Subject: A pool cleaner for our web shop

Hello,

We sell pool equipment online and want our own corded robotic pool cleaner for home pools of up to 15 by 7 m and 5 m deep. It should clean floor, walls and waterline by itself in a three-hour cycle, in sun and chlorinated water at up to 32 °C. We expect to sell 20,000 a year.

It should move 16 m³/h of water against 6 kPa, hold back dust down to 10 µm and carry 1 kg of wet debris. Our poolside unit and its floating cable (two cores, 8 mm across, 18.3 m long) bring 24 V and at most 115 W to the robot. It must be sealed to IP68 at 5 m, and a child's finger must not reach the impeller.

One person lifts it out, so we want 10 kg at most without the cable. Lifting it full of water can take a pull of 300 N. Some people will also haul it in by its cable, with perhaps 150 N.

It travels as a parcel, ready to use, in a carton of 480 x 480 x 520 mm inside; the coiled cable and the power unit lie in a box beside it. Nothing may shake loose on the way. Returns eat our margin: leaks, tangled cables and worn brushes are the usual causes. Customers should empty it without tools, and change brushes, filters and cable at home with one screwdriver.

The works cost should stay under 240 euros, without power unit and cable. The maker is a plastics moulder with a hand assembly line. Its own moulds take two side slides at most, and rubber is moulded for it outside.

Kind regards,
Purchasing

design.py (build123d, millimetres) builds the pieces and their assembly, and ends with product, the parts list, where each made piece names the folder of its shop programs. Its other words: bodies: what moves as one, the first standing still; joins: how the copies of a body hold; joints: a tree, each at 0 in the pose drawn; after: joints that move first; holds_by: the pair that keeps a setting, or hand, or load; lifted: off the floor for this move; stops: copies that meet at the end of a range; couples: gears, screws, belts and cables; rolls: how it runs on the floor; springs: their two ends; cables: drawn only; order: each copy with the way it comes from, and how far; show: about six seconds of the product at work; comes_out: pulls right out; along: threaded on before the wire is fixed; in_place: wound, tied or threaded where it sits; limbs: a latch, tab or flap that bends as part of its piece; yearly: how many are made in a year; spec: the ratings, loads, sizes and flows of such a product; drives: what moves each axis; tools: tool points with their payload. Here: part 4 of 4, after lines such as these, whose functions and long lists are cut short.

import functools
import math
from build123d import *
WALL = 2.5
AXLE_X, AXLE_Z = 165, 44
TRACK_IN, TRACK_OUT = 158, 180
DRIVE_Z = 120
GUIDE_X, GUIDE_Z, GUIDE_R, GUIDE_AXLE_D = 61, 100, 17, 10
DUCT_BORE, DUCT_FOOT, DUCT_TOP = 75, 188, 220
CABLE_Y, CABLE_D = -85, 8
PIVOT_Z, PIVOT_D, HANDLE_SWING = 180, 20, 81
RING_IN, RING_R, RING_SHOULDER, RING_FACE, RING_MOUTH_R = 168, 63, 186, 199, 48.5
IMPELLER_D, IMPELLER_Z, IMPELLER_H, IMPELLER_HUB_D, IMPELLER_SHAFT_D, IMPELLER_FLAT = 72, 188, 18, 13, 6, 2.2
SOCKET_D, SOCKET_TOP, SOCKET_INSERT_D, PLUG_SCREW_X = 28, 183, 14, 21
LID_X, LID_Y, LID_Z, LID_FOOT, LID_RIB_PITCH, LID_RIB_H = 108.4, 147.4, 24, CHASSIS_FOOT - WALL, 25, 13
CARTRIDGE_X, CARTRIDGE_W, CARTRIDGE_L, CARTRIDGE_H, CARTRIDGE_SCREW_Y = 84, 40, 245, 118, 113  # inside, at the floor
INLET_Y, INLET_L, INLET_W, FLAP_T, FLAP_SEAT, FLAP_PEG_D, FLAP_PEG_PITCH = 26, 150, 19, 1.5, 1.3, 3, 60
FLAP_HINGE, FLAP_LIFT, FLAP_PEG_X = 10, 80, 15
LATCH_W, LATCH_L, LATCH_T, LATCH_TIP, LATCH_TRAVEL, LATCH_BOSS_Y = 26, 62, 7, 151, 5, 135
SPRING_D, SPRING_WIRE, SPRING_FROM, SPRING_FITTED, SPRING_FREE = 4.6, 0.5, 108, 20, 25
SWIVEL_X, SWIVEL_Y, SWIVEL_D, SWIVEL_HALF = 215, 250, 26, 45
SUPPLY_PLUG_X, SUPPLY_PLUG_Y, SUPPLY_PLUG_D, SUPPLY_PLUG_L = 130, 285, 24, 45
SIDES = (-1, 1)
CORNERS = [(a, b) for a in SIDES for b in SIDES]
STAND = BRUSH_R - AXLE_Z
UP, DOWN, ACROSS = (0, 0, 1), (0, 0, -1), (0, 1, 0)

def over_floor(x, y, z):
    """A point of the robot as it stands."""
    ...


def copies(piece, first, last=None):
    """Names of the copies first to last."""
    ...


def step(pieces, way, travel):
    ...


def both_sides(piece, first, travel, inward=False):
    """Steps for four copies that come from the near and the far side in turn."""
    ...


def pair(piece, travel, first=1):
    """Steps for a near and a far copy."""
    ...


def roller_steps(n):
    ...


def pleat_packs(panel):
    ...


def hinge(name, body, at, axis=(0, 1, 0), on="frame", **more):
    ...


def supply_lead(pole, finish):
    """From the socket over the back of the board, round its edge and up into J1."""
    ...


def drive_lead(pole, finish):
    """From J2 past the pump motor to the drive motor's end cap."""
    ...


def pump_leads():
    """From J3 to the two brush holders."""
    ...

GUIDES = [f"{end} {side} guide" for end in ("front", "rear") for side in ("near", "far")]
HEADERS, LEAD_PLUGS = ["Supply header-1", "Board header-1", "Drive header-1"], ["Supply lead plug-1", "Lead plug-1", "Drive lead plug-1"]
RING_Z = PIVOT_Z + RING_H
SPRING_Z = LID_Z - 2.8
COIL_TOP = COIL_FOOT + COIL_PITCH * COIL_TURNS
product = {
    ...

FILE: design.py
    "joins": [
        *[[c, "Chassis-1", "press"] for c in copies("Drain diaphragm", 1, 4) + copies("Foam float", 1, 2)],
        *[[c, "Motor box-1", "press"] for c in copies("Shaft seal", 1, 2)],
        *[[c, "Pump flange-1", "press"] for c in copies("Shaft seal", 3, 4)],
        *[[f"Roller bush-{n}", "Side plate-1" if n % 2 else "Fin side plate-1", "press"] for n in (1, 2, 3, 4)],
        ["Cable socket-1", "Motor box-1", "glue"],  # potted in epoxy
        *[[c, "Control board-1", "solder"] for c in HEADERS],
        *[[c, header, "snap"] for c, header in zip(LEAD_PLUGS, HEADERS)],
        ["Desiccant-1", "Box lid-1", "glue"],  # a paper sachet on a strip of adhesive tape
        *[[f"Brush-{n}", f"Roller tube-{n}", "snap"] for n in (1, 2)],
        *[[f"Climbing ring-{n}", f"Brush-{(n + 1) // 2}", "press"] for n in (1, 2, 3, 4)],
        *[[f"End plug-{n}", f"Roller tube-{(n + 1) // 2}", "press"] for n in (1, 2, 3, 4)],
        *[[f"Arm cover-{n}", f"Arm-{n}", "weld"] for n in (1, 2)],
        *[[f"Float cap-{n}", f"Float body-{n}", "weld"] for n in (1, 2)],
        *[[f"Friction button-{n}", f"Float cup-{(n + 1) // 2}", "press"] for n in (1, 2, 3, 4)],
        *[[c, f"Filter panel-{n}", "glue"] for n in (1, 2, 3, 4) for c in pleat_packs(n)],
        *[[f"Cartridge cap-{n}", f"Cartridge frame-{n}", "snap"] for n in (1, 2)],
    ],
    "joints": [
        hinge("drive", "drive", (0, TRACK_IN, DRIVE_Z)),
        hinge("idle pulley", "idle pulley", (0, -TRACK_IN, DRIVE_Z)),
        *[hinge(name, name, (a * GUIDE_X, b * TRACK_IN, GUIDE_Z)) for name, (a, b) in zip(GUIDES, CORNERS)],
        hinge("front roller", "front roller", (-AXLE_X, 0, AXLE_Z)),
        hinge("rear roller", "rear roller", (AXLE_X, 0, AXLE_Z)),
        hinge("pump", "impeller", (0, 0, IMPELLER_Z), UP),
        # Under water the floats hold the handle upright; on land it is only balanced there, and falls to either stop
        hinge("handle", "handle", (0, 0, PIVOT_Z), range=[-HANDLE_SWING, HANDLE_SWING], holds_by="load"),
        hinge("near float", "near float", (0, -RING_IN, RING_Z), on="handle", holds_by=["Friction button-1", "Float body-1"]),
        hinge("far float", "far float", (0, RING_IN, RING_Z), on="handle", holds_by=["Friction button-3", "Float body-2"]),
        {"name": "lid", "type": "slide", "on": "frame", "moves": "lid", "at": over_floor(0, 0, LID_Z), "axis": [0, 0, -1], "range": [0, 140], "comes_out": True, "lifted": True,
         "after": {"near latch": LATCH_TRAVEL, "far latch": LATCH_TRAVEL}, "holds_by": ["Latch-1", "Chassis-1"]},
        *[{"name": name, "type": "slide", "on": "lid", "moves": name, "at": over_floor(0, side * LATCH_BOSS_Y, SPRING_Z), "axis": [0, -side, 0], "range": [0, LATCH_TRAVEL]} for name, side in zip(("near latch", "far latch"), SIDES)],
        hinge("swivel", "swivel", (SWIVEL_X, SWIVEL_Y, SWIVEL_D / 2 - STAND)),
    ],
    "stops": [
        *[{"joint": "handle", "at": side * HANDLE_SWING, "between": ["Arm-1", "Disc-1"]} for side in SIDES],
        *[{"joint": name, "at": at, "between": [f"Latch-{n}", "Bottom lid-1"]} for n, name in ((1, "near latch"), (2, "far latch")) for at in (0, LATCH_TRAVEL)],
        {"joint": "lid", "at": 0, "between": ["Bottom lid-1", "Chassis-1"]},
    ],
    "couples": [
        {"follows": "front roller", "drive": "drive", "between": ["End wheel-2", "Pulley-2"], "belt": "Track-2"},
        {"follows": "rear roller", "drive": "drive", "between": ["End wheel-4", "Pulley-2"], "belt": "Track-2"},
        {"follows": "idle pulley", "drive": "front roller", "between": ["Pulley-1", "End wheel-1"], "belt": "Track-1"},
        {"follows": "rear roller", "drive": "idle pulley", "between": ["End wheel-3", "Pulley-1"], "belt": "Track-1"},
        # The track isn't crossed; the guides run on its back, and so turn the other way
        *[{"follows": name, "drive": "drive" if k % 2 else "idle pulley", "between": [f"Guide wheel-{k + 1}", f"Pulley-{k % 2 + 1}"], "belt": f"Track-{k % 2 + 1}", "crossed": True} for k, name in enumerate(GUIDES)],
    ],
    "rolls": {"along": [1, 0, 0], "wheels": [["front roller", "Brush-1"], ["rear roller", "Brush-2"]], "driven_by": "front roller"},
    "limbs": [{"name": name, "of": f"Inlet flap-{n}", "box": [[-FLAP_HINGE, -CARTRIDGE_L / 2, -1], [CARTRIDGE_W / 2, CARTRIDGE_L / 2, FLAP_T + 1]],
               "at": over_floor(side * (CARTRIDGE_X - FLAP_HINGE), 0, LID_Z + WALL + FLAP_T), "axis": [0, -side, 0], "range": [0, FLAP_LIFT]} for n, name, side in ((1, "front flap", -1), (2, "rear flap", 1))],
    "springs": [{"copy": f"Latch spring-{n}", "from": ["lid", over_floor(0, side * SPRING_FROM, SPRING_Z)], "to": [name, over_floor(0, side * (SPRING_FROM + SPRING_FITTED), SPRING_Z)]} for n, name, side in ((1, "near latch", -1), (2, "far latch", 1))],
    "drives": [
        {"joint": "drive", "by": ["Drive motor-1", "Drive motor shaft-1"], "rated": 2, "peak": 2.5, "speed": 420},
        {"joint": "pump", "by": ["Pump motor-1", "Pump motor shaft-1"], "rated": 0.22, "peak": 0.4, "speed": 16800},
    ],
    "tools": [{"on": "Bottom lid-1", "at": over_floor(0, 0, LID_Z + WALL), "payload_kg": 1}],
    # Supply: one rail, 24 V DC and 4.8 A (115 W) at J1, behind an 8 A fuse; by the sealed plug, the swivel and the floating cable, which drops 3 V,
    # from the isolated poolside unit, whose switch is the stop.
    # Logic: 3.3 V and 5 mA from regulator U1 on the board, for the controller U2, the tilt sensor U4 and the shunt's amplifier U5.
    # Drive motor, 1.3 A, limited to 1.6 A: reversing bridge U3, plug J2 (3 A), red and black leads of 22 AWG.
    # Pump motor, 3.5 A: transistor Q1 with its shunt and diode, plug J3 (10 A), red and black leads of 18 AWG.
    "cables": [
        {"d": CABLE_D, "finish": "#2b56c4 plastic", "through": [
            ["frame", over_floor(0, CABLE_Y, SOCKET_TOP + 13), list(UP)], ["frame", over_floor(0, CABLE_Y, COIL_TOP), list(UP)], ["frame", over_floor(32, CABLE_Y + 5, COIL_TOP + 28), [1, 0.3, 0]],
            ["frame", [135, -25, 195], [0.55, 0.45, -0.7]], ["frame", [215, 70, 110], [0.4, 0.6, -0.6]], ["frame", [SWIVEL_X, SWIVEL_Y - SWIVEL_HALF, SWIVEL_D / 2], [0, 1, 0]]]},
        {"d": CABLE_D, "finish": "#2b56c4 plastic", "through": [
            ["swivel", [SWIVEL_X, SWIVEL_Y + SWIVEL_HALF, SWIVEL_D / 2], [0, 1, 0]], ["frame", [(SWIVEL_X + SUPPLY_PLUG_X) / 2, SWIVEL_Y + 95, CABLE_D / 2 + 1], [-1, 0, 0]],
            ["frame", [SUPPLY_PLUG_X, SUPPLY_PLUG_Y, SUPPLY_PLUG_D / 2], [0, -1, 0]]]},
        supply_lead(1, "red"), supply_lead(-1, "black"), drive_lead(-1, "red"), drive_lead(1, "black"), *pump_leads(),
    ],
    "order": [
        {"group": "motor unit", "steps": [
            {"put": ["Motor box-1"]},
            step(["Cable socket-1"], UP, 35),
            {"group": "gear motor", "steps": [{"put": ["Drive motor-1", "Drive motor shaft-1"]}, step(["Motor seat-1"], (0, 1, 0), 30)]},
            {"put": ["@gear motor"], "path": [[0, -26, 0], [0, 0, -90]]},
            step(copies("Sealing washer", 1, 4), (0, 1, 0), 20), step(copies("Drive motor screw", 1, 4), (0, 1, 0), 30),
            {"group": "pump motor", "steps": [{"put": ["Pump motor-1", "Pump motor shaft-1"]}, step(["Pump flange-1"], UP, 40), step(["Flange ring-1"], UP, 35)]},
            step(["@pump motor"], DOWN, 130),
            step(copies("Sealing washer", 5, 8), UP, 20), step(copies("Pump motor screw", 1, 4), UP, 30),
            # The seals go in last, greased, over the centred shafts and a fitting sleeve that covers their flats
            *[step(copies("Shaft seal", n), way, 40) for n, way in enumerate((ACROSS, ACROSS, UP, UP), 1)],
            {"group": "board", "steps": [{"put": ["Control board-1"]}, step(HEADERS, DOWN, 10)]},
            step(["@board"], DOWN, 80), step(copies("Board screw", 1, 4), DOWN, 80), step(LEAD_PLUGS, DOWN, 70),
            step(["Box gasket-1"], DOWN, 10),
            {"group": "box lid", "steps": [{"put": ["Box lid-1"]}, step(["Desiccant-1"], UP, 10)]},
            step(["@box lid"], DOWN, 20), step(copies("Screw", 7, 20), DOWN, 30),
            step(["Impeller-1"], UP, 25), step(["Impeller screw-1"], UP, 25),
        ]},
        {"group": "front roller", "steps": roller_steps(1)},
        {"group": "rear roller", "steps": roller_steps(2)},
        *[{"group": f"float {n}", "steps": [{"put": copies("Float body", n)}, step(copies("Float cap", n), (0, side, 0), 15)]} for n, side in zip((1, 2), SIDES)],
        *[{"group": f"arm {n}", "steps": [{"put": copies("Arm", n)}, step(copies("Arm cover", n), (0, -side, 0), 20)]} for n, side in zip((1, 2), SIDES)],
        {"group": "handle", "steps": [
            {"put": ["Grip bar-1"]}, *pair("Float cup", 40), step(copies("Screw", 3, 4), (0, -1, 0), 120), step(copies("Screw", 5, 6), (0, 1, 0), 120),
            *[{"put": copies("Friction button", n), "path": [[x * 8, 0, 0], [0, y * 20, 0]]} for n, (x, y) in enumerate([(1, -1), (-1, -1), (-1, 1), (1, 1)], 1)],
            *[step([f"@{part} {n}"], (0, side, 0), 125) for part in ("float", "arm") for n, side in zip((1, 2), SIDES)],
            step(copies("Band screw", 1, 2), (0, -1, 0), 45), step(copies("Band screw", 3, 4), (0, 1, 0), 45),
        ]},
        *[{"group": f"panel {n}", "steps": [{"put": copies("Filter panel", n)}, step(pleat_packs(n), (way, 0, 0), 15)]} for n, way in ((1, -1), (2, 1), (3, 1), (4, -1))],
        {"group": "lid", "steps": [
            {"put": ["Bottom lid-1"]}, step(copies("Inlet flap", 1, 2), UP, 10), step(copies("Cartridge frame", 1, 2), UP, 10), step(copies("Short screw", 23, 26), UP, 130),
            *[step([f"@panel {n}"], UP, 125) for n in (1, 2, 3, 4)], step(copies("Cartridge cap", 1, 2), UP, 30),
        ]},
        {"group": "plug", "steps": [
            {"put": ["Cable plug-1"]}, {"put": ["Plug ring-1"], "in_place": "opened"}, step(["Cable holder-1"], (0, -1, 0), 30),
            step(["Cable spring-1"], ACROSS, 20), step(["Cable holder-2"], ACROSS, 30), *pair("Short screw", 25, 21),
        ]},
        *[{"group": name, "steps": [{"put": [plate]}, step([f"Roller bush-{n}", f"Roller bush-{n + 2}"], (0, -side, 0), 20)]}
          for n, side, name, plate in ((1, -1, "near plate", "Side plate-1"), (2, 1, "far plate", "Fin side plate-1"))],
        {"put": ["Chassis-1"]},
        *both_sides("Drain diaphragm", 1, 40),
        step(["@motor unit"], DOWN, 210), step(copies("Frame screw", 13, 16), DOWN, 90),
        step(["Guard screen-1"], DOWN, 100), step(copies("Short screw", 19, 20), DOWN, 70),
        step(["Shaft adaptor-1"], (0, 1, 0), 55), *pair("Pulley", 45), *pair("Foam float", 40),
        # The rollers lie in the nests of the chassis' jig until the side plates carry them
        step(["@front roller"], (-1, 0, 0), 60), step(["@rear roller"], (1, 0, 0), 60),
        *both_sides("Guide wheel", 1, 40),
        {"put": copies("Track", 1, 2), "in_place": "wound"},  # endless, and stretched on over the wheels
        step(["@near plate"], (0, -1, 0), 50), step(["@far plate"], (0, 1, 0), 50),
        *both_sides("Frame screw", 1, 30), *both_sides("Frame screw", 5, 30),
        step(["Shell-1"], UP, 130), step(copies("Short screw", 1, 4), UP, 140),
        step(copies("Rib cap", 1, 2), UP, 20), step(copies("Short screw", 5, 8), UP, 35),
        step(["@plug"], UP, 95), step(copies("Plug screw", 1, 2), UP, 85), step(["Impeller tube-1"], UP, 70),
        step(["Outlet cover-1"], UP, 55), step(copies("Screw", 1, 2), UP, 60),
        step(copies("Hood", 1, 2), UP, 170), step(copies("Short screw", 9, 12), UP, 165),
        step(["@handle"], UP, 100), *pair("Pivot pin", 50), *pair("Pivot screw", 55),
        *pair("Disc", 50), *both_sides("Frame screw", 9, 35),
        step(copies("Corner fin", 1, 2), (0, 1, 0), 10), step(copies("Short screw", 13, 14), (0, 1, 0), 25),
        step(["@lid"], DOWN, 150), step(copies("Latch spring", 1, 2), DOWN, 25),
        *[{"put": copies("Latch", n), "path": [[0, -side * LATCH_TRAVEL, 0], [0, 0, -25]]} for n, side in zip((1, 2), SIDES)],
        step(copies("Latch washer", 1, 2), DOWN, 20), step(copies("Latch screw", 1, 2), DOWN, 30),
        step(["Swivel housing-1", "Swivel rotor-1"], (0, 1, 0), 60), step(["Supply plug-1"], (0, 1, 0), 120),
    ],
    "show": [
        {"move": {"drive": -540, "pump": 3600, "handle": 18, "front flap": FLAP_LIFT, "rear flap": FLAP_LIFT}, "seconds": 1.8, "steady": True},
        {"move": {"drive": 180, "pump": 7200, "handle": -18}, "seconds": 2, "steady": True},
        {"move": {"drive": 0, "pump": 8640, "handle": -HANDLE_SWING, "front flap": 0, "rear flap": 0}, "seconds": 1.2},
        {"move": {"handle": 0, "near float": 180, "far float": 180}, "seconds": 1.3},
    ],
    # Shell, rollers, grip and the floats' upper rooms are vented. Flooded, it displaces 7.8 litres, and so weighs 0.7 kg under water.
    "spec": {"grams": 8500, "volts": 24, "watts": 115, "ip": 68,
             "flows": [{"of": "water", "bar": 0.07, "in": over_floor(side * CARTRIDGE_X, -side * INLET_Y, LID_Z - 2), "out": over_floor(0, 28, DUCT_TOP - 3), "open": {name: FLAP_LIFT}, "shut": {name: 0}}
                       for name, side in (("front flap", -1), ("rear flap", 1))],
             "loads": [{"on": "Grip bar-1", "newtons": 300, "way": list(UP)}, {"joint": "drive", "newton_metres": 2.5}, {"in": "Motor box-1", "bar": 0.5}]},
}
